**Kick-off: six-axis arc welding robot arm**

Our customers weld steel frames and brackets in small batches and can't find enough welders. They need a floor-mounted robot arm that comes complete with its MIG torch and wire feed. We plan 300 a year.

**Work**
- Payload 6 kg at the tool face. Reach 1,439 mm from the swivel axis to the wrist centre.
- Swivel at least 150° each way.
- Speeds of at least 170°/s at the swivel, 140°/s at the two arm joints and 260°/s at the wrist joints.
- Repeatability ±0.1 mm at the torch tip.
- Welding at 350 A, 60 % duty, with 1.2 mm wire. The torch cable is 20 mm thick. It must not hang beside the wrist, where it catches on workpieces.

**Fit**
- Existing cell plates have four M16 anchors on a 260 mm square.
- The tool face has a 55 h7 spigot, a 45 H7 bore and six M4 threads on a 63 mm circle.
- Our present cabinet supplies the motors with 200 V three-phase, 3 kW in all.
- Mass no more than 175 kg, for the cell builders' lifting gear.

**Safety and surroundings**
- If the control fails, the swivel and the two arm joints must still be stopped by the arm itself.
- A torch that hits something must halt the robot.
- Nothing that a hand or fixture can touch on the torch, from its mounting to the gas nozzle, may be live.
- After a power cut the arm must know its position without a homing run.
- Weld spatter and grinding dust are everywhere. They must not reach belts, gears or connectors.

Processes and suppliers are open. Please come back with a layout, the drive sizing and a frank list of weak spots.

The designer's answer:

**What the arm has to hold up**

The worst static case is the arm stretched out level. I estimate the links with their drives at 16 kg for the lower arm, 21 for the elbow with the wire feeder, 12 for the forearm and 6 for wrist and torch. With 6 kg at the tool face, the moment at the shoulder is 16 × 0.29 + 21 × 0.66 + 12 × 1.03 + 6 × 1.40 + 6 × 1.49 = 48.2 kg m, or about 470 N m. About the elbow it is 21 × 0.08 + 12 × 0.45 + 6 × 0.82 + 6 × 0.91 = 17.5 kg m, about 170 N m.

**Sharing out 1,439 mm**

I set the shoulder 150 mm ahead of the swivel axis and 450 mm up. The lower arm is 580 mm. The forearm runs 680 mm out from a line 200 mm above the elbow, which makes 709 mm on the slant. 150 + 580 + 709 = 1,439 mm.

The alternative is a shoulder on the swivel axis and a lower arm 150 mm longer. That carries 45 kg further out and adds 45 × 9.81 × 0.15 = 66 N m at J2. It also fills the middle of the turret, where I want the cables to rise.

A rod linkage could bring the elbow drive down to the shoulder. The drive weighs about 7 kg, so this saves 7 × 9.81 × 0.58 = 40 N m of the 470. In return it adds joints and gets in the way when the arm folds. The drive stays at the elbow.

The lower arm stands on one side of the turret and the J2 motor on the other. The forearm comes back over the swivel's centre plane.

**Keeping the torch cable inside**

The cable must pass through J4, along the forearm and through J6. J4 is therefore a hollow strain wave unit with an acetal pipe through it that leaves 50 mm clear. The forearm is two beams with the cable between them. The liner through J6 has a 27 mm bore, for the 20 mm cable and the 3 mm sensor lead side by side.

The wrist motors could sit behind the elbow and drive through two more concentric tubes. With 4.5 mm walls and 1 mm gaps these would add 22 mm to the diameter that J4 must pass. A solid-shaft motor on the J6 axis would block the bore. I lay both motors across the forearm's root and run a belt along the outside of each beam.

The J5 belt turns a reducer in the far beam. The J6 belt reaches a mitre pair on the J5 axis, then a 25-tooth pinion and a 65-tooth ring gear round the cable, then a 30:1 hollow reducer: 2.6 × 30 = 78:1. Turning J5 also turns this train, so the controller has to correct J6.

The feeder rides on the elbow, which keeps the torch cable short. Its 3.4 kg cost 19 N m at the shoulder.

**Drives, axis by axis**

All motors are 200 V servos with brakes. I take 80 % efficiency for the cycloidal reducers and 70 % for J5.

- **J1:** 7.2 N m × 107 × 0.8 = 616 N m, so the reducer's 490 N m is the rating. The stretched arm with the motor's rotor is about 85 kg m² by estimate. The peak of 1,225 N m gives 14 rad/s², and full speed in a quarter of a second.
- **J2:** 7.2 × 129 × 0.8 = 743 N m, rated 740, against 470.
- **J3:** 2.4 × 126 × 0.8 = 242 N m, rated 240, against 170.
- **J4:** (1.27 × 2 − 1.8 drag) × 50 = 37 N m, rated 30. With the wrist bent square, payload and wrist ask for 6 × 9.81 × 0.197 + 6 × 9.81 × 0.11 = 18 N m.
- **J5:** the same 18 N m. The motor gives 0.48 × 1.5 × 80 × 0.7 = 40 N m, so the reducer's 24 N m is the rating.
- **J6:** rated 11 N m. A payload 50 mm off the axis needs 3 N m.

The J2 output joint has twelve M10 screws on a 100 mm circle. At 47 kN each and a friction of 0.12 it slips at 12 × 47 × 0.12 × 50 = 3,400 N m, above the 1,960 N m peak. A steel ring under the heads spreads their load on the aluminium.

**Castings for 300 a year**

The links are closed, curved shapes with rooms inside, and 300 a year suits sand casting with cores better than permanent dies. Base and turret are ductile iron, because their weight doesn't load the arm joints. Lower arm, elbow, forearm and wrist are A356-T6; iron with the same walls would be 2.6 times as heavy. Most skins have 1.5° of draft. The base's drum wall grows from 9.5 mm at the foot to 12 mm under the deck, so that it freezes toward the risers. Bearing and reducer seats are milled afterwards.

Flat pieces such as motor plates and clamp rings are laser cut. Shafts, flanges and most torch parts are turned. The gears that we make ourselves are hobbed from 16MnCr5 and hardened.

**Stopping without the control**

J1 to J3 each run against 6 mm of urethane on 16 mm pins of 42CrMo4. One pin on the base and one dog on the turret serve both ends of the swivel: they touch at 170.9°, just past the software limit of 170°.

J2 loads its pin most. 1,960 N m at a lever of 106 mm is 18.5 kN, acting about 11 mm above the seat. That is 203 N m on 402 mm³, or 506 MPa, and 690 MPa if the urethane is squeezed until the load reaches the pin's head, 15 mm up. Quenched and tempered steel takes both elastically. At the rear stop the arm's weight can add about 350 N m, though, and 690 × 2,310/1,960 = 813 MPa is above its 750.

A full-speed overrun is another matter. At J1 it brings ½ × 85 × 3.32² ≈ 470 J, and the pin bends. Fully yielded, it resists with 750 MPa × 683 mm³ / 11 mm = 47 kN, so it is pushed 10 mm over and may break. All three axes need buffers with a longer stroke, and pins and seats sized for the force that is left with the motor still pushing and, at J2 and J3, the arm's weight behind it; the swivel has 20° to spare. The holes go right through, so that a bent pin can be driven out.

**A torch that is dead outside**

The current passes through a brass body, a brass fitting and a copper neck. The neck's thinnest section is 98 mm² at its thread, which makes 3.6 A/mm². Round this I put a phenolic housing, which also carries the hand nut's thread, a phenolic bush between nut and fitting, a silicone jacket and a mica nozzle insulator. A bought shock sensor behind the torch gives way at 12 N m and opens the safety circuit.

**Lines**

All lines rise through a 54 mm sleeve in J1 and fill about a quarter of it. Two 22 mm conduits carry power and signals inside the lower arm to a plug block at the elbow. Welding cable and gas hose run outside, under two saddle clamps. A battery card in the connector box keeps the encoders' turn counts. With a single battery socket the pack would have to be changed with the control switched on, or they would be lost, and that would put hands beside 200 V contacts. The card therefore has two, each behind its own diode: the new pack is plugged in before the old one comes out, with cabinet and welder locked off.

**Assembly and service**

The order runs from the floor up: J1 reducer and turret on the base, J2, then the lower arm. The elbow is built aside with J3 and J4 and screwed on. Guide pipe, forearm and wrist follow, then motors and belts, harness, covers, grease and torch. Gauge pins and keys set the zeros. The wrist belts are reached by taking off a cover. The J4 belt encircles the cable path, so to change it the torch cable must come off the feeder and the wrist and sensor leads must be unplugged.

**Check against the brief**

- Reach 1,439 mm: met.
- Payload 6 kg: met on rated torque at J2 to J6, on estimated masses, with its centre up to 100 mm ahead of the tool face. There J5 is at its 24 N m, and each newton metre of drag in its new seal takes 17 mm off the 100.
- Swivel: met, 170° each way as drawn, against 150. The longer buffers may take up to 20° of it.
- Speeds: met, with 190°/s at J1 against 170, 160 and 235 at the arm joints against 140, and 294, 294 and 427 at the wrist against 260. J2, J3 and J5 then run their motors at 98 to 99 % of top speed.
- Repeatability ±0.1 mm: to be tested. Play in the J6 gears alone is 0.24/10/78 + 0.08/26/30 = 0.0004 rad, or 0.03 mm at the tip, 82 mm off the axis.
- 350 A at 60 %: to be tested for temperature. 1.2 mm wire: met, feeder and contact tip are listed for it.
- Torch cable inside the wrist: met by layout. How far it bows out between the beams at the ends of J5 is to be tested.
- Anchors and tool face: met, with four 18 mm holes on a 260 mm square, and 55 h7, 45 H7 and six M4 on a 63 mm circle.
- 200 V: met. 3 kW: not shown. The motors add up to 4,450 W but never give it all together; yet J1 alone peaks at 1,225 × 3.32 = 4.1 kW as it reaches full speed. I need the cabinet's short-time limit, and must cut the accelerations to suit.
- Mass: 155 kg by estimate against 175, to be weighed.
- Stops: not met yet at full speed, and to be tested in a full-speed overrun after the change. By calculation they hold the drives' peak torque, but with the arm's weight on top J2's pin can yield.
- Halt on torch collision: to be tested. The sensor's contact opens at 12 N m of bending, but I have no figure for a straight push; its maker must give one before release.
- Dead torch: met by layout, insulation to be tested.
- Position after a power cut: met. The encoders are absolute, and two cells of about 2.4 Ah feed their turn counts 0.3 mA for some 16,000 hours.
- Spatter and dust: covers have gaskets and most shafts have seals, but none is listed for the reducers of J4 and J5, so it isn't met there. J4's drag already allows for seals, and its order must name them. J5's reducer needs an output seal; its 24 N m against a load of 18 leaves torque for the drag. The rest is to be tested.

**What I accept**

Even with the stops changed, a full-speed overrun can cost a pin and a reducer inspection. As drawn it can also damage the pin's seat, most of all in the aluminium elbow, and that I don't accept. The wrist axes have software limits only. With the elbow folded, the conduits have room for a bend radius of 66 mm and the welding cable for 59 mm. At 3 and 4.2 times their thickness both are tight, and this stays open: the loops must be widened if the makers' least radius for moving lines is larger, and their life is to be tested.

**To do next**

The model below has neither of these changes yet, and both hold up its release.

1. Work out and redraw the stops.
2. Name the seals in the order for J4's reducer. Choose J5's seal and find room for it: the reducer's case and the wrist are only 1 mm apart.

design.py (build123d, millimetres) builds the pieces and their assembly, and ends with product, the parts list, where each made piece names the folder of its shop programs. Its other words: bodies: what moves as one, the first standing still; joins: how the copies of a body hold; joints: a tree, each at 0 in the pose drawn; flexible: thin and springy; couples: gears, screws, belts and cables; cables: drawn only; order: each copy with the way it comes from, and how far; show: about six seconds of the product at work; stands: false if it is held, hung or bolted down; mounted: what a wall, door or bench holds; along: threaded on before the wire is fixed; in_place: wound, tied or threaded where it sits; yearly: how many are made in a year; spec: the ratings, loads, sizes and flows of such a product; drives: what moves each axis; tools: tool points with their payload; unit: two parts of one bought reducer or screw; tolerances: datums, sizes and fits that matter, by piece. Part 1 of 5:

FILE: design.py
"""Six-axis arc welding robot with a hollow wrist: reach 1439, payload 6 kg."""

import functools
import math
from bisect import bisect
from itertools import accumulate
from typing import NamedTuple

from build123d import *


class Bolting(NamedTuple):
    """A set of screws. The plane is the joint face, in the body's coordinates, and looks toward the heads."""

    body: str
    plane: Plane
    points: list
    d: float
    grip: float
    length: float
    wall: float = 0  # thickness of a wall that is tapped right through
    norm: str = "ISO4762"

    @property
    def thread_depth(self):
        return math.ceil(self.wall + 2.5 * PITCH[self.d] if self.wall else self.length - self.grip + 1.5 * PITCH[self.d])


class Bore(NamedTuple):
    """A stepped bore into a face: steps of (diameter, depth from the face, lead-in chamfer)."""

    plane: Plane
    steps: list


class Port(NamedTuple):
    """Threaded holes for glands, plugs and set screws, with a spot face of that diameter."""

    plane: Plane
    points: list
    d: float
    depth: float
    spot: float = 0
    drilled: float = 0
    fine: float = 0  # the pitch, where it is not the usual one


class Reamed(NamedTuple):
    """Reamed holes into a face."""

    plane: Plane
    points: list
    d: float
    depth: float


class Servo(NamedTuple):
    frame: float
    circle: float
    screw: float
    flange: float
    pilot: float
    pilot_h: float
    case: float
    length: float
    cap: float
    shaft: float
    shaft_l: float
    key: float


class Reducer(NamedTuple):
    """Heights count from the flange's seat toward the output. Screws are (circle, count, thread, first angle)."""

    od: float
    flange: float
    pilot: float
    back: float
    nose: float
    nose_h: float
    out: float
    out_h: float
    bore: float
    case_screws: tuple
    out_screws: tuple


class Belt(NamedTuple):
    pitch: float
    width: float
    teeth: int
    driver: int
    driven: int

    def radius(self, teeth):
        return teeth * self.pitch / (2 * math.pi)

    @property
    def span(self):
        r1, r2, c = self.radius(self.driver), self.radius(self.driven), self.teeth * self.pitch / 2
        for _ in range(20):
            a = math.asin((r2 - r1) / c)
            c = (self.teeth * self.pitch - r1 * (math.pi - 2 * a) - r2 * (math.pi + 2 * a)) / (2 * math.cos(a))
        return c


class Gear(NamedTuple):
    module: float
    teeth: int
    width: float
    backlash: float

    @property
    def tip(self):
        return self.module * (self.teeth + 2)


def spigot(d):
    return d - (PLAY if d < 100 else WIDE_PLAY)


def polar(radius, angle, about=(0, 0)):
    return about[0] + radius * math.cos(math.radians(angle)), about[1] + radius * math.sin(math.radians(angle))


def circle_of(diameter, count, first=0):
    return [polar(diameter / 2, first + k * 360 / count) for k in range(count)]


def grid(u, v, about=(0, 0)):
    return [(about[0] + i * u / 2, about[1] + j * v / 2) for i, j in ((1, 1), (-1, 1), (-1, -1), (1, -1))]


def oblong(u0, u1, v0, v1, r):
    return [(u1 - r, v1 - r, r), (u0 + r, v1 - r, r), (u0 + r, v0 + r, r), (u1 - r, v0 + r, r)]


def pattern(screws):
    return circle_of(screws[0], screws[1], screws[3])


# Faces of a link, by the way they look. Every link has X along it and Y across the robot.
def upper(z, x=0, y=0):
    return Plane((x, y, z), (1, 0, 0), (0, 0, 1))


def under(z, x=0, y=0):
    return Plane((x, y, z), (1, 0, 0), (0, 0, -1))


def near(y, x=0, z=0):
    return Plane((x, y, z), (1, 0, 0), (0, -1, 0))


def far(y, x=0, z=0):
    return Plane((x, y, z), (1, 0, 0), (0, 1, 0))


def front(x, y=0, z=0):
    return Plane((x, y, z), (0, 1, 0), (1, 0, 0))


def rear(x, y=0, z=0):
    return Plane((x, y, z), (0, -1, 0), (-1, 0, 0))


def spun(plane, angle):
    return Plane(plane.location * Rot(0, 0, angle))


def flipped(points):
    """Points of a near face as the far face has them."""
    return [(u, -v) for u, v in points]


def radial(radius, angle, z):
    return Plane((*polar(radius, angle), z), (0, 0, 1), (*polar(1, angle), 0))


# Standard sizes
PITCH = {3: 0.5, 4: 0.7, 5: 0.8, 6: 1, 8: 1.25, 10: 1.5, 12: 1.75, 14: 1.5, 16: 1.5, 18: 1.5, 20: 1.5, 25: 1.5, 32: 1.5, 40: 1.5, 50: 1.5}
CLEARANCE = {3: 3.4, 4: 4.5, 5: 5.5, 6: 6.6, 8: 9, 10: 11, 16: 18}
CAP_HEAD = {3: (5.5, 2.5), 4: (7, 3), 5: (8.5, 4), 6: (10, 5), 8: (13, 6), 10: (16, 8)}  # ISO 4762: head, key
WIDE_HOLE = 5  # for M4, across bends
DRAFT, BLEND = 1.5, 5
LEAD_IN = 0.5
SPOT_ROOM = 12  # cleared over a spot face
PLAY = 0.04  # comes off a spigot
TIGHT = 0.06  # added to a pressed shaft
WIDE_PLAY = 0.12  # comes off a large one
SMALL_FIT, LARGE_FIT = 0.01, 0.02  # interference of a bearing's rings; all bearings have C3 clearance
PIN_PLAY, KEY_PLAY = 0.02, 0.01
REAM_STOCK = 0.2

# Axes
SHOULDER = (150, 450)
ARM_LENGTH = 580
ELBOW_RISE = 200
FOREARM_LENGTH = 680
FLANGE_X = 197
POSE = {"J1": 0, "J2": -35, "J3": 12.5, "J4": 0, "J5": 66, "J6": 0}  # from the square pose; forward and down are positive
LIMITS = {"J1": (-170, 170), "J2": (-45, 155), "J3": (-80, 80), "J4": (-150, 150), "J5": (-105, 130), "J6": (-220, 220)}  # in software; only J1 to J3 have stops too

# Bought drives
SERVO_130 = Servo(frame=130, circle=145, screw=8, flange=12, pilot=110, pilot_h=5, case=128, length=162, cap=84, shaft=22, shaft_l=34, key=6)
SERVO_80 = Servo(frame=80, circle=90, screw=6, flange=8, pilot=70, pilot_h=3, case=132, length=162, cap=68, shaft=19, shaft_l=30, key=6)
SERVO_60 = Servo(frame=60, circle=70, screw=5, flange=7, pilot=50, pilot_h=3, case=96, length=114, cap=50, shaft=14, shaft_l=22, key=0)
SERVO_40 = Servo(frame=40, circle=46, screw=4, flange=5, pilot=30, pilot_h=2.5, case=91, length=109, cap=32, shaft=8, shaft_l=26, key=0)
J1_UNIT = Reducer(od=222, flange=20, pilot=182, back=18, nose=182, nose_h=48, out=160, out_h=60, bore=76, case_screws=(204, 8, 10, 37.5), out_screws=(124, 9, 10, 0))
J2_UNIT = Reducer(od=189, flange=20, pilot=160, back=22, nose=160, nose_h=40, out=140, out_h=52, bore=37, case_screws=(175, 16, 8, 11.25), out_screws=(100, 12, 10, 15))
J3_UNIT = Reducer(od=133, flange=16, pilot=112, back=22, nose=112, nose_h=30, out=94, out_h=40, bore=32, case_screws=(123, 16, 5, 11.25), out_screws=(64, 9, 8, 0))
J4_UNIT = Reducer(od=170, flange=10, pilot=144, back=12, nose=144, nose_h=22, out=120, out_h=28, bore=74, case_screws=(158, 12, 4, 15), out_screws=(74, 12, 5, 15))
J5_UNIT = Reducer(od=78, flange=6, pilot=60, back=13, nose=60, nose_h=7, out=44, out_h=16, bore=20, case_screws=(69, 8, 3, 22.5), out_screws=(23, 8, 4, 0))
J6_UNIT = Reducer(od=104, flange=8, pilot=84, back=18, nose=83, nose_h=10, out=70, out_h=13, bore=42, case_screws=(92, 6, 4, 30), out_screws=(63, 6, 3, 20))
J1_PINION = Gear(1.5, 35, 16, 0.06)
J1_WHEEL = Gear(1.5, 115, 14, 0.06)
J6_PINION = Gear(0.8, 25, 10, 0.04)
J6_WHEEL = Gear(0.8, 65, 8, 0.04)
MITRE = Gear(1, 20, 5, 0.12)
MITRE_MOUNT, MITRE_HUB, MITRE_BORE, MITRE_PIN_AT, MITRE_PIN = 20, 16, 8, 16, 3  # from the apex
J4_BELT = Belt(5, 9, 90, 28, 56)
J5_BELT = Belt(3, 9, 280, 20, 30)
J6_BELT = Belt(3, 9, 310, 24, 24)
HTD = {3: (0.38, 1.2, 0.8), 5: (0.57, 2.1, 1.1)}  # by pitch: land under the pitch line, tooth depth, back over it
RATIO = {"J1": 32.54, "J2": 129, "J3": 126, "J4": 50, "J5": 80, "J6": 30}
SMALL_BEARING = (10, 22, 6)  # 6900, sealed like the larger sizes
PINION_BEARING = (12, 24, 6)  # 6901
SHIM = (10.1, 13.5, 1.5)  # passes a mitre gear's thrust to the inner ring
WRIST_BEARING = (50, 65, 7)  # 6810
WRIST_SPACER = (50.2, 54, 1.9)  # keeps the inner ring at the trunnion's collar; the outer ring may creep
TUBE_BEARING = (70, 90, 10)  # 6814
SMALL_JOURNAL, SMALL_SEAT = SMALL_BEARING[0] + SMALL_FIT, SMALL_BEARING[1] - SMALL_FIT
PINION_JOURNAL, PINION_SEAT = PINION_BEARING[0] + SMALL_FIT, PINION_BEARING[1] - SMALL_FIT
WRIST_JOURNAL, WRIST_SEAT = WRIST_BEARING[0] + SMALL_FIT, WRIST_BEARING[1] - SMALL_FIT
TUBE_JOURNAL, TUBE_SEAT = TUBE_BEARING[0] + SMALL_FIT, TUBE_BEARING[1] - LARGE_FIT
J1_SEAL, J2_SEAL, J3_SEAL, J4_SEAL, J6_SEAL = (60, 80, 8), (35, 52, 7), (30, 47, 7), (55, 63, 5), (35, 45, 7)  # DIN 3760
O_RING_CORD, O_RING_DEPTH, O_RING_ROOM, OUTPUT_O_RING = 2, 1.6, 6, 32
J1_OUTPUT_O_RING = 66  # lies wholly under the face of the reducer's carrier
PLUG_PITCH = 1  # DIN 906 M8 x 1
CLAMP_RINGS = {"J2": (80, 119, 3.04), "J3": (48, 79, 3.04), "J5": (13, 31.5, 1.9)}  # bore, outside, thickness: steel between screw heads and aluminium
# In an overrun at full speed a stop pin bends at about half the force that shears it, and is renewed.
BUFFER_D, BUFFER_H, STOP_PIN, STOP_PIN_FIT, STOP_PIN_SEAT, STOP_PIN_HEAD = 28, 14, 16, 0.04, 26, (19, 2)
NOTCH_W, NOTCH_DEPTH, NOTCH_L = 4, 3.5, 6  # a gauge key drops into two such notches when J4 or J6 is at zero

# Base
FOOT, FOOT_H, FOOT_CORNER, ANCHOR_SQUARE = 300, 18, 14, 260
ANCHOR_SPOT, ANCHOR_SEAT, ANCHOR_H = 32, 16, 40
DOWELS, DOWEL_D = grid(192, 264), 8
DRAINS, DRAIN_D = circle_of(236, 4, 45), 8
DRUM_D, DRUM_H, DRUM_WALL = 296, 169, 9
DECK_UNDER, DECK_TOP = 94, 116
SKIRT_TAPER = 5  # inside, a side: the wall thickens toward the deck, which feeds it
NECK_X, NECK_W, NECK_H, NECK_WALL = -176, 222, 154, 12
NECK_REBATE, REBATE_R, BOX_INSIDE = 14, 9.5, 210
J1_STOP, LINTEL = (-164, 0), oblong(-62, 18, 124, 160, 8)
J1_DRAIN_AT, J1_DRAIN_Z, GREASE_WAY, DRAIN_O_RING = (-10, 70), 104, 6, 8  # under the reducer
DRAIN_RIB = [(J1_DRAIN_AT[0], y, 9) for y in (J1_DRAIN_AT[1], 134)]
BOX_X, BOX_Z, BOX_H, BOX_RELIEF, BOX_SEAM = -238, 94, 116, 0.5, 0.15
BOX_GASKET, BOX_GASKET_T, BOX_SQUEEZE = (BOX_INSIDE + 1, BOX_H + 4), 3, 1
TUNNEL = oblong(NECK_WALL + 2 - NECK_W / 2, NECK_W / 2 - NECK_WALL - 2, 44, NECK_H - NECK_WALL - 2, 8)
BOX_FLAPS, BOX_EARS = (NECK_X + NECK_REBATE - BOX_X - 0.5, NECK_X - BOX_X - BOX_GASKET_T + BOX_SQUEEZE), (42, NECK_X + NECK_REBATE / 2 - BOX_X)
THIN_SHEET, PLATE = 1.52, 4.76
SLEEVE_D, SLEEVE_BORE, SLEEVE_FLANGE, SLEEVE_FLANGE_T, SLEEVE_L = 60, 54, 88, 4, 134
BOX_SOCKETS = {"power": (-29, -21, 50), "signal": (34, -21, 40), "weld": (-80, -21, 20), "gas": (80, -21, 20)}
EARTH_AT, BASE_EARTH_AT = (-88, 10), (-48, 133)
LUG_W, LUG_T, LUG_TUBE, LUG_REACH = 10, 1.7, 5.5, 18
LUG_MOUTH = front(LUG_REACH, 0, LUG_TUBE / 2 + 0.1)
BOARD, BOARD_T, BOARD_AT, BOARD_HOLES, STANDOFF_H = (70, 36), 1.6, (-36, 32), (62, 28), 8
BATTERY, BATTERY_AT, BATTERY_EARS, BATTERY_EAR_T = (56, 34, 18), (52, 32), 68, 10
BATTERY_SOCKET, BATTERY_SOCKETS_AT = (6, 7.5, 7), [(-16, 38.25), (-16, 24)]  # two, so that a new pack goes in before the old one comes out

# Turret
TURRET_Z, TURRET_D, TURRET_RIM_Z, TURRET_TOP = 172, 304, 200, 228
J1_MOTOR_ANGLE = 120
J1_MOTOR_AT = polar(J1_PINION.module * (J1_PINION.teeth + J1_WHEEL.teeth) / 2, J1_MOTOR_ANGLE)
J1_MOTOR_LAND = oblong(-67.5, 110, -83.5, 83.5, 31.5)
J1_GEAR_Z, GEAR_ROOM, PINION_HUB, PINION_HUB_L = 195, 40, 42, 11
SHOULDER_D, SHOULDER_NEAR, SHOULDER_FAR = 224, -30, 32
J2_STOP_ANGLES = (-78, 188)
J2_STOPS = [polar(124, 90 - angle, SHOULDER) for angle in J2_STOP_ANGLES]
COLUMN = [(126, 216, 20), (330, 190, -180), (*SHOULDER, 110), (*J2_STOPS[0], 17), (-20, 400, -40), (30, 216, 12)]
CRADLE = [(128, 226, 18), (330, 190, -180), (204, 358, 14), (58, 358, 14), (58, 222, 14)]
CASE_BOSS, CASE_BOSS_Y = 18, 14  # in the cradle's pocket, round the two lowest screws of the J2 reducer
LIFT_LUG = oblong(112, 152, 530, 590, 6)
REEL_PAD = [(150, 246, 6), (188, 254, 6), (194, 336, 6), (160, 310, 6)]
TOWER = [(-130, 212, 12), (20, 212, 12), (8, 396, 24), (-100, 350, 24)]
TOWER_NEAR, IRON_WALL = -76, 8
JUNCTION = [(-80, 210, 14), (18, 210, 14), (18, 342, 14), (-76, 296, 14)]
JUNCTION_Y = -142
LID = [(-78, 215, 9), (16, 215, 9), (16, 308, 9), (-76, 292, 9)]
LID_WINDOW = [(-62, 244, 12), (2, 244, 12), (2, 282, 12), (-60, 276, 12)]
LID_PLUG_AT, LID_PLUG = (-32, 270), (12, 17, 5)  # shuts the spare hole for an air line: hole, head, length
J1_ZERO_AT, FIXTURE_HOLE = polar(138, 219), polar(138, 62)
J2_ZERO_AT, J3_ZERO_AT, J5_ZERO_AT, ZERO_PLUG = (118, 6), 73.5, (33, -17.5), (4, 7, 5)  # from each axis
DOG_X, DOG_Z, DOG, DOG_SLOT, DOG_PAD_W = 156, 186, (24, 58, 18), (24.2, 10), 48
CONDUIT_D, CONDUIT_Y, FITTING_H, GLAND_H = 22, -117, 18, 20
CONDUIT_THREAD, CONDUIT_GRIP_D, CONDUIT_WAY, CONDUIT_SOCKET_D = 25, 29, 19, CONDUIT_D + 0.4
SWIVEL_ANGLE, SWIVEL_FOOT, SWIVEL_BEND, SWIVEL_NECK, SWIVEL_SOCKET = 45, 8.5, 14, 25, 12
SWIVEL_TURN = 20  # the elbow's fittings point outward, and so many degrees to the rear

# Lower arm: rows are x, y0, y1, z0, z1, fullness
ARM_ROWS = [(10, -80, -58, -64, 64, 3), (60, -116, -42, -58, 60, 3.5), (125, -166, -42, -47, 54, 4), (200, -173, -82, -44, 52, 4), (290, -174, -93, -44, 53, 4),
            (380, -174, -90, -47, 55, 4), (460, -172, -70, -51, 56, 4), (525, -144, -70, -56, 57, 3.5), (578, -104, -80, -52, 52, 3)]
ARM_WALL = 7
LOWER_HUB_Y, UPPER_HUB_Y = -33, -64
LOWER_HUB = [(0, 0), (204, 0), (204, 20, 30), (150, 52, 60), (100, 62), (0, 62)]
UPPER_HUB = [(0, 0), (160, 0), (160, 20, 24), (110, 46, 40), (64, 50), (0, 50)]
LOWER_SEAT_Y, UPPER_SEAT_Y = -80, -102
SHOULDER_CAP, CAP_SEAT_Y, CAP_HOLLOW, CAP_EYE = [(142, 0), (142, 5), (126, 12), (100, 14)], -84, (120, 10), 14
PLUG_BOSS, PLUG_BOSS_H, GREASE_WELL = 24, 3, 7
LOWER_MOUTH = [(0, 0, 57), (84, 0, 34)]
UPPER_MOUTH = [(ARM_LENGTH, 0, 37), (456, 0, 34)]
CLAMP_X, CLAMP_Y, CLAMP_Z, CLAMP_PAD, CLAMP_HOLES = (150, 356), -178, 10, (34, 70), (18, 56)
SADDLE_W, SADDLE_H, WELD_CABLE_D, GAS_HOSE_D = 24, 13.5, 14, 10
STOP_LUGS = [(oblong(70, 126, -62, -35, 5), 50), (oblong(ARM_LENGTH - 87, ARM_LENGTH - 45, -86, -66, 5), 55)]  # meet the buffers 1 to 2 degrees past the limits

# Elbow
ELBOW_D, ELBOW_NEAR, ELBOW_FAR = 160, -62, -4
J3_STOPS = [polar(100, 90 + side * 55) for side in (-1, 1)]
BARREL_REAR, BARREL_FRONT = 60, 195
BARREL = [(0, 63), (172, 63, 6), (186, 130, 120), (184, BARREL_FRONT), (0, BARREL_FRONT)]
BELLY_NEAR, BELLY_FAR, ALLOY_WALL = -59, 92, 7
BELLY = [(140, 16, 28), (158, 84, 28), (158, 180, 28), (92, 180, 28), (92, 16, 28)]
CHEEK = [(0, 0, 77), (112, -72, -56), (140, 16, 28), (158, 84, 28), (158, 180, 28), (92, 180, 28), (38, 106, -26), (-44, 80, 18), (*J3_STOPS[1], 18)]
BRACKET_SCREWS = [(-44, 82), (-70, 68)]
SIDE_BOX_Y, SIDE_COVER_H = -96, 42
SIDE_BOX = [(86, 128, 22), (152, 112, 22), (152, 226, 22), (86, 244, 22)]
SIDE_WINDOW = [(92, 128, 10), (142, 116, 10), (142, 226, 10), (92, 240, 10)]
SIDE_CROWN = [(85, 127, 17), (130, 116, 17), (104, 232, 17), (85, 238, 17)]
SIDE_RIBS = [[(70, 119, 4), (148, 100, 4)], [(72, 178, 4), (72, 214, 4)]]  # behind the glands
PLUG_BLOCK, PLUG_BLOCK_AT, PLUG_BLOCK_EARS, PLUG_BLOCK_EAR_T, BRANCH_PLUG = (86, 138, 153, 177, -6, 25), (117.25, 165), 77.5, 3, (8, 2)  # under the side cover
J4_MOTOR_AT = polar(J4_BELT.span, -115, (0, ELBOW_RISE))  # on the rear face
REAR_COVER = [(0, ELBOW_RISE, 82), (-78, 160, 16), (-78, 60, 16), (-17, 60, 16), (11, 106, -12)]
REAR_COVER_H, COVER_WALL, COVER_GRIP, COVER_BOSS = 36, 4, 8, 14
J4_SEAT_X, J4_INPUT_X, J4_PULLEY_X = 172, 150, 54
TUBE_BORE, TUBE_D, TUBE_SHOULDER, TUBE_FLANGE, TUBE_FLANGE_T, TUBE_SPIGOT = 57, 66, 76, 98, 5, 2
PIPE_D, PIPE_BORE, PIPE_COLLAR, PIPE_COLLAR_T, PIPE_REAR = 55, 50, 62, 3, 22
SHELF_Z, SHELF_X, SHELF_Y, BRACKET_FOOT, BRACKET_T, BRACKET_BEND = 130, (-112, -28), -72, 54, 6.35, 8
FEEDER_AT, FEEDER_HOLES = (-70, -42), (60, 24)

# Forearm
ROOT_X, ROOT_SEAT_X = 197, 215
ROOT = [(0, ROOT_X), (178, ROOT_X), (178, 202), (144, 205), (100, 250, 150), (40, 330), (0, 330)]
BEAM = [(237, -76, 30), (380, 493, 600), (FOREARM_LENGTH, 0, 50), (455, 418, -400), (245, 2, 38)]
BEAM_Y, BELT_FLOOR_Y, WEB_Y, BEAM_RIM = 74, 60, 50, 8
WEB_POCKET = [(422, -72, 14), (500, -62, 14), (500, -8, 14), (422, -10, 14)]
TROUGH_D, SLOT_X, FORK_X, FORK_W = 86, 378, 548, 108
MOTOR_TUNNEL = oblong(230, 334, -97, -47, 6)
FOREARM_COVER_H, GASKET_T = 18, 0.5
WRIST_MOTOR_Z, PULLEY_Y = -72, 74.5
J5_MOTOR_AT, J6_MOTOR_AT = ((FOREARM_LENGTH - math.sqrt(belt.span**2 - WRIST_MOTOR_Z**2), WRIST_MOTOR_Z) for belt in (J5_BELT, J6_BELT))
WRIST_PLATE, WRIST_PLATE_SLOTS = oblong(-22, 22, -21, 60, 5), [(-11, 35), (11, 35), (0, 52)]
J4_PLATE, J4_PLATE_SLOTS = [(26, -26, 6), (26, 44, 6), (-8, 68, 6), (-21, 62, 6), (-26, -26, 6)], [(20, 42), (-22, 42), (-12, 61)]
J4_TRAVEL, WRIST_SLACKEN, WRIST_TIGHTEN = 3, 6, 2  # how far the motors slide; the J4 belt slips over a pulley with no flange
SHAFT_END, SHAFT_FLAT, BEARING_SHOULDER = 8, 1, 19
LEAD_HOLE, LEAD_HOLE_D, GROMMET_L, LEAD_D, LEAD_PITCH = (290, 0), 14, 16, 4, 5.2

# Wrist
WRIST_Y, WRIST_GAP, WRIST_FACE_X, WRIST_D, WRIST_BOSS = 52, 40, 150, 108, 58
WRIST_SIDE = [(0, 0, 40), (84, -140, -120), (128, -6, 16), (128, 6, 16), (84, 140, -120)]
WRIST_BARREL = [(0, 116), (70, 116), (WRIST_D, 126, 10), (WRIST_D, WRIST_FACE_X), (0, WRIST_FACE_X)]
PINION_Y = -J6_PINION.module * (J6_PINION.teeth + J6_WHEEL.teeth) / 2
PINION_X, PINION_BEARING_X, PINION_SHANK, PINION_SHOULDER = 136, (MITRE_MOUNT + SHIM[2], 125), 11.7, 15  # the front bearing locates the shaft and the rear one floats
CIRCLIP_GROOVE, CIRCLIP = (11.5, 1.1), (15, 1)  # DIN 471 for 12 mm
KEEPERS, KEEPER_WASHER = [polar(14.8, side * 48, (PINION_Y, 0)) for side in (-1, 1)], (3.2, 9, 0.8)  # hold the front bearing on its shoulder
GEAR_CHAMBER_D, GEAR_CHAMBER_X, BEVEL_BORE = 70, PINION_BEARING_X[1] + PINION_BEARING[2], 32
CHAMBER_SEAL, CHAMBER_CORD, CHAMBER_GROOVE = [(0, 0, 38.5), (PINION_Y, 0, 14.5)], 1.5, (2.38, 1.2)  # round both gears
TRUNNION_COLLAR, TRUNNION_GRIP, TRUNNION_BOSS, TRUNNION_L, TRUNNION_SPIGOT = 54, 12, 30, 21, 4
TRUNNION_BEARINGS = (MITRE_MOUNT + SHIM[2] - PINION_Y - WRIST_Y, TRUNNION_L - SMALL_BEARING[2])
HEAD_L, HEAD_SPIGOT, HEAD_BORE = 24, 3, 62
RING_GEAR_X, RING_GEAR_HUB_L, RING_GEAR_BORE, J6_INPUT_HUB = 137, 12, 31.5, (49, 10)
J6_INPUT_X = RING_GEAR_X + J6_WHEEL.width
FLANGE_D, FLANGE_T = 78, 12
TOOL_BORE, TOOL_BORE_DEPTH, TOOL_SPIGOT, TOOL_SPIGOT_H, TOOL_CIRCLE, TOOL_PIN = 45, 6, 55, 3, 63, 4  # welding flange: 45 H7, 55 h7, six M4
TOOL_PIN_ANGLE, TOOL_PIN_L = 100, 12
TOOL_PIN_AT = polar(TOOL_CIRCLE / 2, TOOL_PIN_ANGLE)
LINER_D, LINER_BORE, LINER_COLLAR, LINER_COLLAR_T, WRIST_WALL_X = 30, 27, 36, 2, 120

# Torch: x counts from the J5 axis
TORCH_FLANGE_D, TORCH_FLANGE_L, TORCH_FLANGE_GRIP, TORCH_FLANGE_BORE = 80, 36, 26, 32
SENSOR_D, SENSOR_L, SENSOR_BORE, SENSOR_FLANGE, SENSOR_FLANGE_T = 52, 42, 28, 70, 6
SENSOR_X = FLANGE_X + TORCH_FLANGE_L
SENSOR_PILOT, HOLDER_PIN_AT, KEY_PIN_L, KEYWAY_DEPTH = 4, polar(22, 180), 14, 2.5  # each joint of the torch has a pilot and a pin
PIN_SLOT_TRAVEL, PIN_DEPTH = 0.5, TOOL_PIN_L / 2 + 1  # the tool flange's pin enters a radial slot: the pilot centres, the pin sets the angle
HOLDER_X, HOLDER_D, HOLDER_L, HOLDER_LUG, HOLDER_SLIT, HOLDER_SCREW_AT = SENSOR_X + SENSOR_L, 56, 24, (20, 44), 2, 36
HANDLE_GRIP_D, HANDLE_D, HANDLE_L, HANDLE_SHOULDER, BODY_D, BODY_NOSE, BODY_NOSE_D = 32, 40, 52, 50, 20, 14, 24
ADAPTOR_THREAD, ADAPTOR_THREAD_L, ADAPTOR_L, CABLE_SOCKET_TAP, CABLE_SOCKET_L = 14, 14, 24, 17, 21
NECK_O_RING, NECK_GROOVE_D, NECK_GROOVE = (9.5, 1.5), 9.6, (-8, -6)
KNURL = (24, 42)
NECK_SEAT_X = HOLDER_X + HANDLE_L + BODY_NOSE
FITTING_SPIGOT, FITTING_SPIGOT_L, FITTING_COLLAR, FITTING_COLLAR_T, FITTING_D, FITTING_L = 12, 12, 23.5, 7, 19, 19
NECK_BUSH, NECK_BUSH_NOSE, NECK_BUSH_PLAY = (29, 10), (23, 25), 0.3  # diameter and end: keeps the hand nut off the live fitting
NECK_PIN, NECK_PIN_L, NECK_PIN_AT, BRAZE_LAP, BRAZE_GAP, WIRE_WAY = 3, 8, (0, 8.8), 10, 0.1, 6
NECK_KEYWAY_ROOM, NECK_KEYWAY_DEPTH = 0.2, NECK_PIN_L / 2 + 1  # the keyway starts so far inside the pin and is open to the rim
NUT_D, NUT_THREAD, NUT_L, NUT_LIP, NUT_RELIEF = 39, 32, 25, 4, (32.6, 3)
NECK_D, NECK_WALL_T, NECK_STRAIGHT, NECK_RADIUS, NECK_ANGLE, NECK_END = 15, 3, 32, 100, 35, 32
JACKET_D, NECK_THREAD, NECK_PITCH, NECK_THREAD_L, DIFFUSER_STUD = 18, 10, 1, 13, 10
DIFFUSER_L, DIFFUSER_D, DIFFUSER_SEAT, GAS_HOLE, GAS_HOLE_AT = 58, NECK_D, 12, 2, 46
DIFFUSER_NOSE, TIP_THREAD, TIP_THREAD_L, TIP_SHANK = 9.5, 6, 10, 7  # M6 contact tip
INSULATOR_AT, INSULATOR_BAND, INSULATOR_L, INSULATOR_SKIRT = 18, 12, 26, (21, 26)
RUN_OUT, RUN_OUT_PLAY = 3.5, 0.4  # a plain mouth clears the end of the mating thread
NOZZLE_D, NOZZLE_SEAT, NOZZLE_MOUTH, NOZZLE_L, NOZZLE_TAP, TIP_L = 22, 18, 15, 52, 18, 22

# Seats of the drives, in the coordinates of the link that carries them
J1_SEAT = under(TURRET_Z)
J2_SEAT = near(SHOULDER_NEAR + J2_UNIT.flange, *SHOULDER)
J3_SEAT = near(ELBOW_NEAR + J3_UNIT.flange)
J4_SEAT = front(J4_SEAT_X, 0, ELBOW_RISE)
J5_SEAT = near(BELT_FLOOR_Y, FOREARM_LENGTH)
J6_SEAT = front(WRIST_FACE_X + HEAD_L)
J1_MOTOR = spun(under(TURRET_TOP, *J1_MOTOR_AT), -J1_MOTOR_ANGLE)
J2_MOTOR = near(SHOULDER_FAR, *SHOULDER)
J3_MOTOR = near(ELBOW_FAR)
J4_PLATE_SEAT = rear(BARREL_REAR, -J4_MOTOR_AT[0], J4_MOTOR_AT[1])
J5_PLATE_SEAT = spun(far(BELT_FLOOR_Y, *J5_MOTOR_AT), 180)
J6_PLATE_SEAT = near(-BELT_FLOOR_Y, *J6_MOTOR_AT)
BOX_PANEL = front(BOX_X, 0, BOX_Z)
DOG_SEAT = front(DOG_X, 0, DOG_Z)


def reverse(plane):
    return Plane(plane.origin, plane.x_dir, -plane.z_dir)


def case_screws(body, seat, unit, length):
    return Bolting(body, seat, pattern(unit.case_screws), unit.case_screws[2], unit.flange, length)


def output_screws(body, face, unit, grip, length, ring=None):
    return Bolting(body, face, pattern(unit.out_screws), unit.out_screws[2], grip + (CLAMP_RINGS[ring][2] if ring else 0), length)


def plate_screws(seat):
    """A wrist motor's plate slides further toward the wrist, to let the belt over the flanges, than away from it."""
    return Bolting("forearm", Plane(Pos((WRIST_SLACKEN - WRIST_TIGHTEN) / 2, 0, 0) * seat.location), WRIST_PLATE_SLOTS, 4, PLATE, 12)


def motor_screws(body, seat, servo, length, wall=0):
    return Bolting(body, reverse(seat), circle_of(servo.circle, 4, 45), servo.screw, servo.flange, length, wall)


J1_OUTPUT_Z = TURRET_Z - J1_UNIT.out_h
J2_OUTPUT_Y = J2_SEAT.origin.Y - J2_UNIT.out_h
J3_OUTPUT_Y = J3_SEAT.origin.Y - J3_UNIT.out_h
J4_OUTPUT_X = J4_SEAT_X + J4_UNIT.out_h
J5_OUTPUT_Y = BELT_FLOOR_Y - J5_UNIT.out_h
J5_OUTPUT_GRIP = 10
J6_OUTPUT_X = J6_SEAT.origin.X + J6_UNIT.out_h
COVER_POINTS = [(216, -36), (246, 31), (400, 13), (540, 18), (634, 31), (634, -54), (520, -80), (404, -97)]
# Cap screws are grade 12.9, in zinc flake. Set screws and all screws in turning pieces go in with medium thread lock, which also seals the draw bolts.
SCREWS = {
    "J1 case screw": case_screws("turret", J1_SEAT, J1_UNIT, 35),
    "J1 output screw": output_screws("base", under(J1_OUTPUT_Z), J1_UNIT, J1_OUTPUT_Z - DECK_UNDER, 35),
    "J1 motor screw": motor_screws("turret", J1_MOTOR, SERVO_130, 20),  # their holes end above the gear room
    "Sleeve screw": Bolting("base", under(DECK_UNDER), circle_of(77, 4, 45), 5, SLEEVE_FLANGE_T, 12),
    "Dog screw": Bolting("turret", DOG_SEAT, [(0, -5), (0, 15)], 10, 8, 25),
    "Near box screw": Bolting("base", near(-BOX_INSIDE / 2, NECK_X + NECK_REBATE / 2, BOX_Z), [(0, BOX_EARS[0]), (0, -BOX_EARS[0])], 4, THIN_SHEET, 8, 10, "ISO7380"),
    "Far box screw": Bolting("base", far(BOX_INSIDE / 2, NECK_X + NECK_REBATE / 2, BOX_Z), [(0, BOX_EARS[0]), (0, -BOX_EARS[0])], 4, THIN_SHEET, 8, 10, "ISO7380"),
    "Base earth screw": Bolting("base", rear(NECK_X, *BASE_EARTH_AT), [(0, 0)], 6, LUG_T, 10),
    "Board screw": Bolting("base", BOX_PANEL.offset(STANDOFF_H), grid(*BOARD_HOLES, BOARD_AT), 3, BOARD_T, 8),
    "Battery screw": Bolting("base", reverse(BOX_PANEL.offset(THIN_SHEET)), [(BATTERY_AT[0] + s * BATTERY_EARS / 2, -BATTERY_AT[1]) for s in (-1, 1)], 4, THIN_SHEET, 10, 0, "ISO7380"),
    "Lid screw": Bolting("turret", near(JUNCTION_Y), [(u, v) for u, v, _ in LID], 5, THIN_SHEET + GASKET_T, 10, 0, "ISO7380"),
    "J2 case screw": case_screws("turret", J2_SEAT, J2_UNIT, 35),
    "J2 output screw": output_screws("lower arm", near(J2_OUTPUT_Y), J2_UNIT, J2_OUTPUT_Y - LOWER_SEAT_Y, 35, "J2"),
    "Cap screw": Bolting("lower arm", near(CAP_SEAT_Y), circle_of(131, 6)[1:], 4, 4, 12),
    "J2 draw bolt": Bolting("J2 rotor", J2_MOTOR.offset(SERVO_130.shaft_l), [(0, 0)], 6, 18, 30),
    "J3 draw bolt": Bolting("J3 rotor", J3_MOTOR.offset(SERVO_80.shaft_l), [(0, 0)], 6, 18, 30),
    "J2 motor screw": motor_screws("turret", J2_MOTOR, SERVO_130, 20),
    "Clamp screw": Bolting("lower arm", near(CLAMP_Y), [p for x in CLAMP_X for p in grid(*CLAMP_HOLES, (x, CLAMP_Z))], 4, THIN_SHEET, 8),
    "J3 case screw": case_screws("elbow", J3_SEAT, J3_UNIT, 25),
    "J3 output screw": output_screws("lower arm", near(J3_OUTPUT_Y, ARM_LENGTH), J3_UNIT, J3_OUTPUT_Y - UPPER_SEAT_Y, 30, "J3"),
    "J3 motor screw": motor_screws("elbow", J3_MOTOR, SERVO_80, 18),
    "J4 case screw": case_screws("elbow", J4_SEAT, J4_UNIT, 20),
    "J4 output screw": output_screws("forearm", front(J4_OUTPUT_X), J4_UNIT, ROOT_SEAT_X - J4_OUTPUT_X, 25),
    "J4 motor screw": motor_screws("elbow", J4_PLATE_SEAT, SERVO_60, 12, PLATE),
    "J4 plate screw, thread lock": Bolting("elbow", J4_PLATE_SEAT, J4_PLATE_SLOTS, 5, PLATE, 16, 16, "ISO7380"),
    "Drive tube screw": Bolting("J4 input", rear(J4_INPUT_X, 0, ELBOW_RISE), circle_of(87, 6), 4, TUBE_FLANGE_T, 10),
    "J4 pulley screw": Bolting("J4 input", rear(J4_PULLEY_X, 0, ELBOW_RISE), circle_of(63.5, 6), 3, 12, 20),
    "Rear cover screw": Bolting("elbow", rear(BARREL_REAR), [*(polar(75, a, (0, ELBOW_RISE)) for a in (-45, 25, 90, 155)), (-86, 136), (-50, 51)], 4, COVER_GRIP + GASKET_T, 16, 12),
    "Side cover screw": Bolting("elbow", near(SIDE_BOX_Y), [(74, 150), (160, 140), (158, 222), (75, 241)], 4, COVER_GRIP + GASKET_T, 16),
    "Plug block screw": Bolting("elbow", near(SIDE_BOX_Y), [polar(PLUG_BLOCK_EARS / 2, a, PLUG_BLOCK_AT) for a in (0, 180)], 3, PLUG_BLOCK_EAR_T, 8),
    "Bracket screw, thread lock": Bolting("elbow", far(ELBOW_FAR), flipped(BRACKET_SCREWS), 8, BRACKET_T, 20),
    "Feeder screw": Bolting("elbow", under(SHELF_Z + BRACKET_T, *FEEDER_AT), grid(*FEEDER_HOLES), 5, BRACKET_T, 16),
    "J5 case screw": Bolting("forearm", reverse(J5_SEAT), pattern(J5_UNIT.case_screws), 3, J5_UNIT.flange, 12, 6),
    "J5 output screw": output_screws("wrist", near(J5_OUTPUT_Y), J5_UNIT, J5_OUTPUT_GRIP, 18, "J5"),
    "J5 motor screw": motor_screws("forearm", J5_PLATE_SEAT, SERVO_40, 10, PLATE),
    "J6 motor screw": motor_screws("forearm", J6_PLATE_SEAT, SERVO_40, 10, PLATE),
    "J5 plate screw, thread lock": plate_screws(J5_PLATE_SEAT),
    "J6 plate screw, thread lock": plate_screws(J6_PLATE_SEAT),
    "Near cover screw": Bolting("forearm", near(-BEAM_Y), COVER_POINTS, 4, COVER_GRIP + GASKET_T, 16),
    "Far cover screw": Bolting("forearm", far(BEAM_Y), flipped(COVER_POINTS), 4, COVER_GRIP + GASKET_T, 16),
    "Trunnion screw": Bolting("wrist", near(-WRIST_Y), circle_of(41, 4, 45), 4, TRUNNION_GRIP, 20),
    "Keeper screw, thread lock": Bolting("wrist", front(GEAR_CHAMBER_X), KEEPERS, 3, KEEPER_WASHER[2], 8),
    "Head screw": Bolting("wrist", front(WRIST_FACE_X), pattern(J6_UNIT.case_screws), 4, HEAD_L + J6_UNIT.flange, 40),
    "Ring gear screw": Bolting("J6 generator", rear(J6_INPUT_X), circle_of(42, 6), 3, J6_WHEEL.width, 12),
    "J6 output screw": output_screws("flange", front(J6_OUTPUT_X), J6_UNIT, 6, 12),
    "Tool screw": Bolting("flange", front(FLANGE_X), circle_of(TOOL_CIRCLE, 6), 4, TORCH_FLANGE_GRIP, 35, FLANGE_X - J6_OUTPUT_X),
    "Sensor screw": Bolting("flange", front(SENSOR_X), circle_of(61, 3, 30), 4, SENSOR_FLANGE_T, 16),
    "Holder screw": Bolting("flange", front(HOLDER_X), [polar(22, a) for a in (150, 210, 270)], 4, HOLDER_L - 5, 25),
    "Holder clamp screw": Bolting("flange", far(-HOLDER_SLIT / 2, HOLDER_X + HOLDER_L / 2, HOLDER_SCREW_AT), [(0, 0)], 5, (HOLDER_LUG[0] + HOLDER_SLIT) / 2, 20, 9),
}


def o_ring_step(bore, level=0, room=O_RING_ROOM):
    return bore + room, level + O_RING_DEPTH, 0


def motor_bore(seat, servo, *inner):
    return Bore(reverse(seat), [o_ring_step(servo.pilot), (servo.pilot, servo.pilot_h + 1, LEAD_IN), *inner])


BORES = {
    "J1 output": Bore(upper(DECK_TOP), [(J1_UNIT.out, DECK_TOP - J1_OUTPUT_Z, LEAD_IN), o_ring_step(J1_OUTPUT_O_RING, DECK_TOP - J1_OUTPUT_Z, 2 * O_RING_CORD)]),
    "sleeve": Bore(under(DECK_UNDER), [o_ring_step(SLEEVE_D), (SLEEVE_D, 20, LEAD_IN)]),
    "J1 case": Bore(J1_SEAT, [o_ring_step(J1_UNIT.pilot), (J1_UNIT.pilot, GEAR_ROOM, LEAD_IN), (J1_SEAL[1], GEAR_ROOM + J1_SEAL[2], LEAD_IN), (SLEEVE_D + 4, 62, 0)]),
    "J1 motor": motor_bore(J1_MOTOR, SERVO_130, (62, 42, 0)),
    "J2 case": Bore(near(SHOULDER_NEAR, *SHOULDER), [(J2_UNIT.od + 2, J2_UNIT.flange, 0), (J2_UNIT.pilot, J2_UNIT.flange + J2_UNIT.back + O_RING_DEPTH, LEAD_IN)]),
    "J2 motor": motor_bore(J2_MOTOR, SERVO_130, (J2_SEAL[1], 13, LEAD_IN), (42, 20, 0)),
    "J2 output": Bore(far(LOWER_HUB_Y), [(J2_UNIT.od + 2, 7, 0), (J2_UNIT.nose + 4, 19, 0), (J2_UNIT.out, LOWER_HUB_Y - J2_OUTPUT_Y, LEAD_IN), o_ring_step(OUTPUT_O_RING, LOWER_HUB_Y - J2_OUTPUT_Y, 2 * O_RING_CORD)]),
    "J3 output": Bore(far(UPPER_HUB_Y, ARM_LENGTH), [(J3_UNIT.od + 2, 5, 0), (J3_UNIT.nose + 4, 14, 0), (J3_UNIT.out, UPPER_HUB_Y - J3_OUTPUT_Y, LEAD_IN), o_ring_step(OUTPUT_O_RING, UPPER_HUB_Y - J3_OUTPUT_Y, 2 * O_RING_CORD)]),
    "J2 heads": Bore(near(LOWER_SEAT_Y - 42), [(120, 42, 0)]),
    "cap": Bore(near(CAP_SEAT_Y - 46), [(SHOULDER_CAP[0][0] + 1, 46, 0)]),
    "J3 heads": Bore(near(UPPER_SEAT_Y - 40, ARM_LENGTH), [(80, 40, 0)]),
    "J3 case": Bore(near(ELBOW_NEAR), [(J3_UNIT.od + 2, J3_UNIT.flange, 0), (J3_UNIT.pilot, J3_UNIT.flange + J3_UNIT.back + O_RING_DEPTH, LEAD_IN)]),
    "J3 motor": motor_bore(J3_MOTOR, SERVO_80, (J3_SEAL[1], 11, LEAD_IN), (37, 20, 0)),
    "J4 case": Bore(front(BARREL_FRONT, 0, ELBOW_RISE), [(J4_UNIT.od + 1, BARREL_FRONT - J4_SEAT_X, 0), (J4_UNIT.pilot, 44, LEAD_IN)]),
    "J4 bearing": Bore(rear(BARREL_REAR, 0, ELBOW_RISE), [(TUBE_SEAT, 14, LEAD_IN)]),
    "J4 output": Bore(rear(ROOT_X), [(J4_UNIT.out, J4_OUTPUT_X - ROOT_X, LEAD_IN), (PIPE_COLLAR + 1, J4_OUTPUT_X - ROOT_X + PIPE_COLLAR_T + 0.3, 0), (PIPE_BORE + 4, 24, 0)]),
    "J5 case": Bore(reverse(J5_SEAT), [(J5_UNIT.pilot, 8, LEAD_IN)]),
    "J5 bearing": Bore(near(-BELT_FLOOR_Y, FOREARM_LENGTH), [(WRIST_SEAT, 8, LEAD_IN)]),
    "J5 output": Bore(far(WRIST_Y), [(J5_UNIT.out, WRIST_Y - J5_OUTPUT_Y, LEAD_IN)]),
    "bevel": Bore(near(-WRIST_Y), [(BEVEL_BORE, WRIST_Y + J5_OUTPUT_Y - J5_OUTPUT_GRIP, LEAD_IN)]),
    "gear chamber": Bore(front(WRIST_FACE_X), [(GEAR_CHAMBER_D, WRIST_FACE_X - GEAR_CHAMBER_X, LEAD_IN), (J6_SEAL[1], WRIST_FACE_X - GEAR_CHAMBER_X + J6_SEAL[2], LEAD_IN), (LINER_D + 0.5, 33, 0)]),
    "pinion shaft": Bore(front(WRIST_FACE_X, PINION_Y), [(PINION_BEARING[1] + 0.5, WRIST_FACE_X - GEAR_CHAMBER_X, 0), (PINION_SEAT, WRIST_FACE_X - PINION_BEARING_X[1], 0.2),
                                                         (SMALL_BEARING[1] + 0.5, 120, 0), (SMALL_BEARING[1], 142, 0.2)]),
    "J4 seal": Bore(upper(REAR_COVER_H, 0, ELBOW_RISE), [(J4_SEAL[1], COVER_WALL + 1, LEAD_IN)]),
}
SIDE_WALL_ANGLE = math.degrees(math.atan2(SIDE_BOX[0][1] - SIDE_BOX[1][1], SIDE_BOX[1][0] - SIDE_BOX[0][0]))
PORTS = {
    "turret conduits": Port(front(27, CONDUIT_Y, 308), [(0, 17), (0, -17)], 25, 14, 32),
    "welding lines": Port(near(TOWER_NEAR + 1), [(-92, 346), (-62, 358)], 20, 12, 28),
    "motor leads": Port(far(-1), flipped([(-98, 346), (-2, 388)]), 20, 12, 28),
    "J1 grease": Port(front(137, 40, 194), [(0, 0)], 8, 11, 14, 59, PLUG_PITCH),
    "J1 drain": Port(far(146.5, J1_DRAIN_AT[0], J1_DRAIN_Z), [(0, 0)], 8, 11, 0, 78, PLUG_PITCH),
    "J2 drain": Port(reverse(J2_MOTOR), [(73, 0)], 8, 11, 0, 22, PLUG_PITCH),
    "lifting eye": Port(upper(589, 132, -6), [(0, 0)], 10, 16, 18),
    "J2 grease": Port(near(LOWER_SEAT_Y - PLUG_BOSS_H), [(0, 0)], 8, 18, fine=PLUG_PITCH),
    "J3 grease": Port(near(UPPER_SEAT_Y - PLUG_BOSS_H, ARM_LENGTH), [(0, 0)], 8, 16, fine=PLUG_PITCH),
    "J3 drain": Port(far(ELBOW_FAR), [(0, 49)], 8, 11, 0, 22, PLUG_PITCH),
    "elbow conduits": Port(Plane(Pos(108, 104.3, SIDE_BOX_Y - CONDUIT_Y - 2) * Rot(0, 0, -SIDE_WALL_ANGLE) * Rot(90, 0, 0)), [(17, 0), (-17, 0)], 25, 12, 32),
    "wrist leads": Port(rear(68, 196, SIDE_BOX_Y - CONDUIT_Y - 2), [(0, 0)], 20, 12, 28),
    "J3 leads": Port(far(BELLY_FAR - 1, 104, 30), [(0, 0)], 20, 11, 28),
    "mitre grease": Port(upper(38, 0, -32), [(0, 0)], 8, 11, 14, 25, PLUG_PITCH),
    "mitre drain": Port(under(-38, 0, -32), [(0, 0)], 8, 11, 14, 25, PLUG_PITCH),
    "J6 grease": Port(near(-56, 140), [(0, 0)], 8, 11, 12, 0, PLUG_PITCH),
    "J6 drain": Port(far(53, 140), [(0, 0)], 8, 11, 12, 20, PLUG_PITCH),
}
STOPS = {  # by link; the holes go through, so that a bent pin can be driven out
    "base": Reamed(upper(NECK_H), [J1_STOP], STOP_PIN, 31),
    "turret": Reamed(near(SHOULDER_NEAR), J2_STOPS, STOP_PIN, 43),
    "elbow": Reamed(near(ELBOW_NEAR), J3_STOPS, STOP_PIN, 59),
}
ZEROS = {  # a gauge pin passes through both holes of an axis in the square pose
    "J1 turret": Reamed(J1_SEAT, flipped([J1_ZERO_AT]), 8, GEAR_ROOM),
    "J1 base": Reamed(upper(DRUM_H), [J1_ZERO_AT], 8, 12),
    "J2 turret": Reamed(near(-20, *SHOULDER), [(-J2_ZERO_AT[1], J2_ZERO_AT[0])], 6, 29),
    "J2 arm": Reamed(far(-35), flipped([J2_ZERO_AT]), 6, 8),
    "J3 elbow": Reamed(near(ELBOW_NEAR), [(0, -J3_ZERO_AT)], 6, 59),
    "J3 arm": Reamed(far(UPPER_HUB_Y, ARM_LENGTH), [(-J3_ZERO_AT, 0)], 6, 8),
    "J5 forearm": Reamed(near(-BELT_FLOOR_Y, FOREARM_LENGTH), [J5_ZERO_AT], ZERO_PLUG[0], 7),
    "J5 wrist": Reamed(near(1 - WRIST_Y), [J5_ZERO_AT], ZERO_PLUG[0], 8),
}
NOTCHES = {  # the face, with its X toward the notch, and the rim's diameter
    "J4 elbow": (spun(front(BARREL_FRONT, 0, ELBOW_RISE), 90), BARREL[3][0]),
    "J4 forearm": (spun(rear(ROOT_X), 90), ROOT[1][0]),
    "J6 housing": (spun(upper(HEAD_L), 180), WRIST_D),
    "J6 flange": (spun(Plane.XY, 180), FLANGE_D),
}


# Features that many pieces share


def outline(discs, inset=0.0):
    """The closed line that runs anticlockwise round discs (u, v, radius); a negative radius is a hollow."""
    discs = [(Vector(u, v), r - inset) for u, v, r in discs]
    normals = []
    for (a, ra), (b, rb) in zip(discs, discs[1:] + discs[:1]):
        normals.append(math.atan2((b - a).Y, (b - a).X) - math.acos((ra - rb) / (b - a).length))
    edges = []
    for k, (centre, r) in enumerate(discs):
        start, way = normals[k - 1], math.copysign(1, r)
        turn = way * (way * (normals[k] - start) % math.tau)
        arc = [centre + Vector(math.cos(start + turn * f), math.sin(start + turn * f)) * r for f in (0, 0.5, 1)]
        following, r_next = discs[(k + 1) % len(discs)]
        edges += [Edge.make_three_point_arc(*arc), Edge.make_line(arc[2], following + Vector(math.cos(normals[k]), math.sin(normals[k])) * r_next)]
    return Wire(edges)


def lean(height):
    return abs(height) * math.tan(math.radians(DRAFT))


def pad(plane, discs, height, edge=0.0, inset=0.0, crown=None):
    """An outline raised from a plane with draft, or lofted to a smaller crown, and rounded at its top edge."""
    top = plane.offset(height)
    solid = Solid.make_loft([plane * outline(discs, inset), top * (outline(crown) if crown else outline(discs, inset + lean(height)))], ruled=True)
    rim = [e for e in solid.edges() if abs(top.to_local_coords(e @ 0.5).Z) < 1e-4]
    return solid.fillet(edge, rim) if edge else solid


def prism(plane, discs, height, inset=0.0):
    return Solid.extrude(plane * Face(outline(discs, inset)), plane.z_dir * height)

def turned(profile, plane=Plane.XY):
    """A solid of revolution about the plane's normal; corners are (diameter, height) and may carry a radius."""
    corners = [Vector(p[0] / 2, 0, p[1]) for p in profile]
    face = Face(Wire.make_polygon(corners))
    for corner, p in zip(corners, profile):
        if len(p) > 2:
            face = face.fillet_2d(p[2], [face.vertices().sort_by_distance(corner)[0]])
    return plane * Solid.revolve(face, 360, Axis.Z)


def rod(plane, d, start, end, at=(0, 0)):
    return Solid.make_cylinder(d / 2, abs(end - start), Plane(plane.from_local_coords((*at, min(start, end))), plane.x_dir, plane.z_dir))


def boss(plane, d, height, at=(0, 0)):
    """A drafted round boss whose top lies in the plane."""
    return turned([(0, 0), (d, 0), (d + 2 * lean(height), -height), (0, -height)], Plane(plane.location * Pos(*at)))


def holes(plane, points, d, depth, above=0.0):
    return [rod(plane, d, -depth, above, p) for p in points]


def blind(plane, at, d, depth):
    return turned([(0, 0), (d, 0), (d, -depth), (0, -depth - 0.3 * d)], Plane(plane.location * Pos(*at)))


def drill_depth(d, thread_depth):
    return thread_depth + math.ceil(1.6 * PITCH[d])


def threads(plane, points, d, depth, drilled=0.0, fine=0.0):
    core, drilled = d - (fine or PITCH[d]), drilled or drill_depth(d, depth)
    hole = turned([(0, 0), (d, 0), (d, -depth), (core, -depth), (core, -drilled), (0, -drilled - 0.3 * core)])
    return [plane * Pos(*p) * hole for p in points]


def tapped(*names, plane=None):
    sets = [SCREWS[name] for name in names]
    return [hole for s in sets for hole in threads(plane or s.plane, s.points, s.d, s.thread_depth)]


def cleared(name, plane=None, counterbore=0.0):
    """Clearance holes through what a set of screws clamps, with room of that height for the heads."""
    s = SCREWS[name]
    head = [(math.ceil(CAP_HEAD[s.d][0] + 1), s.grip + h) for h in (0, counterbore)] if counterbore else []
    hole = turned([(0, 0), (CLEARANCE[s.d], 0), (CLEARANCE[s.d], s.grip), *head, (0, s.grip + counterbore)])
    return [(plane or s.plane) * Pos(*p) * hole for p in s.points]


def bored(name):
    profile, level = [(0, 0)], 0
    for d, depth, lead in BORES[name].steps:
        profile += [(d + 2 * lead, level), (d, level - lead)] if lead else [(d, level)]
        profile.append((d, level := -depth))
    return turned([*profile, (0, level)], BORES[name].plane)


def ported(name):
    p = PORTS[name]
    return threads(p.plane, p.points, p.d, p.depth, p.drilled, p.fine) + (holes(p.plane, p.points, p.spot, 0, SPOT_ROOM) if p.spot else [])


def reamed(*sets):
    return [hole for s in sets for hole in threads(s.plane.offset(1), s.points, s.d, s.depth + 1, s.depth + 2, REAM_STOCK)]


def notch_outline(name):
    radius = NOTCHES[name][1] / 2
    return [(radius - NOTCH_DEPTH + NOTCH_W / 2, 0, NOTCH_W / 2), (radius + NOTCH_W, 0, NOTCH_W / 2)]


def notched(name):
    return prism(NOTCHES[name][0], notch_outline(name), -NOTCH_L)


def block(x0, x1, y0, y1, z0, z1):
    return Solid.make_box(x1 - x0, y1 - y0, z1 - z0, Plane((x0, y0, z0)))


def folded(plane, corners, thickness, width, bend=0.0):
    """A strip bent square at each corner of its centre line, with an inside radius of one thickness unless one is given."""
    points, bend = [Vector(*p) for p in corners], bend or thickness
    lefts = [Vector(0, 0, 1).cross((b - a).normalized()) * (thickness / 2) for a, b in zip(points, points[1:])]
    shifts = [lefts[0], *(a + b for a, b in zip(lefts, lefts[1:])), lefts[-1]]
    face = Face(Wire.make_polygon([p + s for p, s in zip(points, shifts)] + [p - s for p, s in zip(points, shifts)][::-1]))
    for k in range(1, len(points) - 1):
        inward = shifts[k] * math.copysign(1, lefts[k - 1].cross(lefts[k]).Z)
        for corner, radius in ((points[k] + inward, bend), (points[k] - inward, bend + thickness)):
            face = face.fillet_2d(radius, [face.vertices().sort_by_distance(corner)[0]])
    return Solid.extrude(plane.offset(-width / 2) * face, plane.z_dir * width)


def flank(gear, teeth, radius):
    """Half the angle that a 20 degree involute tooth takes up at a radius."""
    base = gear.module * teeth / 2 * math.cos(math.radians(20))
    roll = math.acos(min(base / radius, 1))
    return math.degrees((math.pi / 2 - gear.backlash / gear.module) / teeth + math.tan(math.radians(20)) - math.radians(20) - math.tan(roll) + roll)
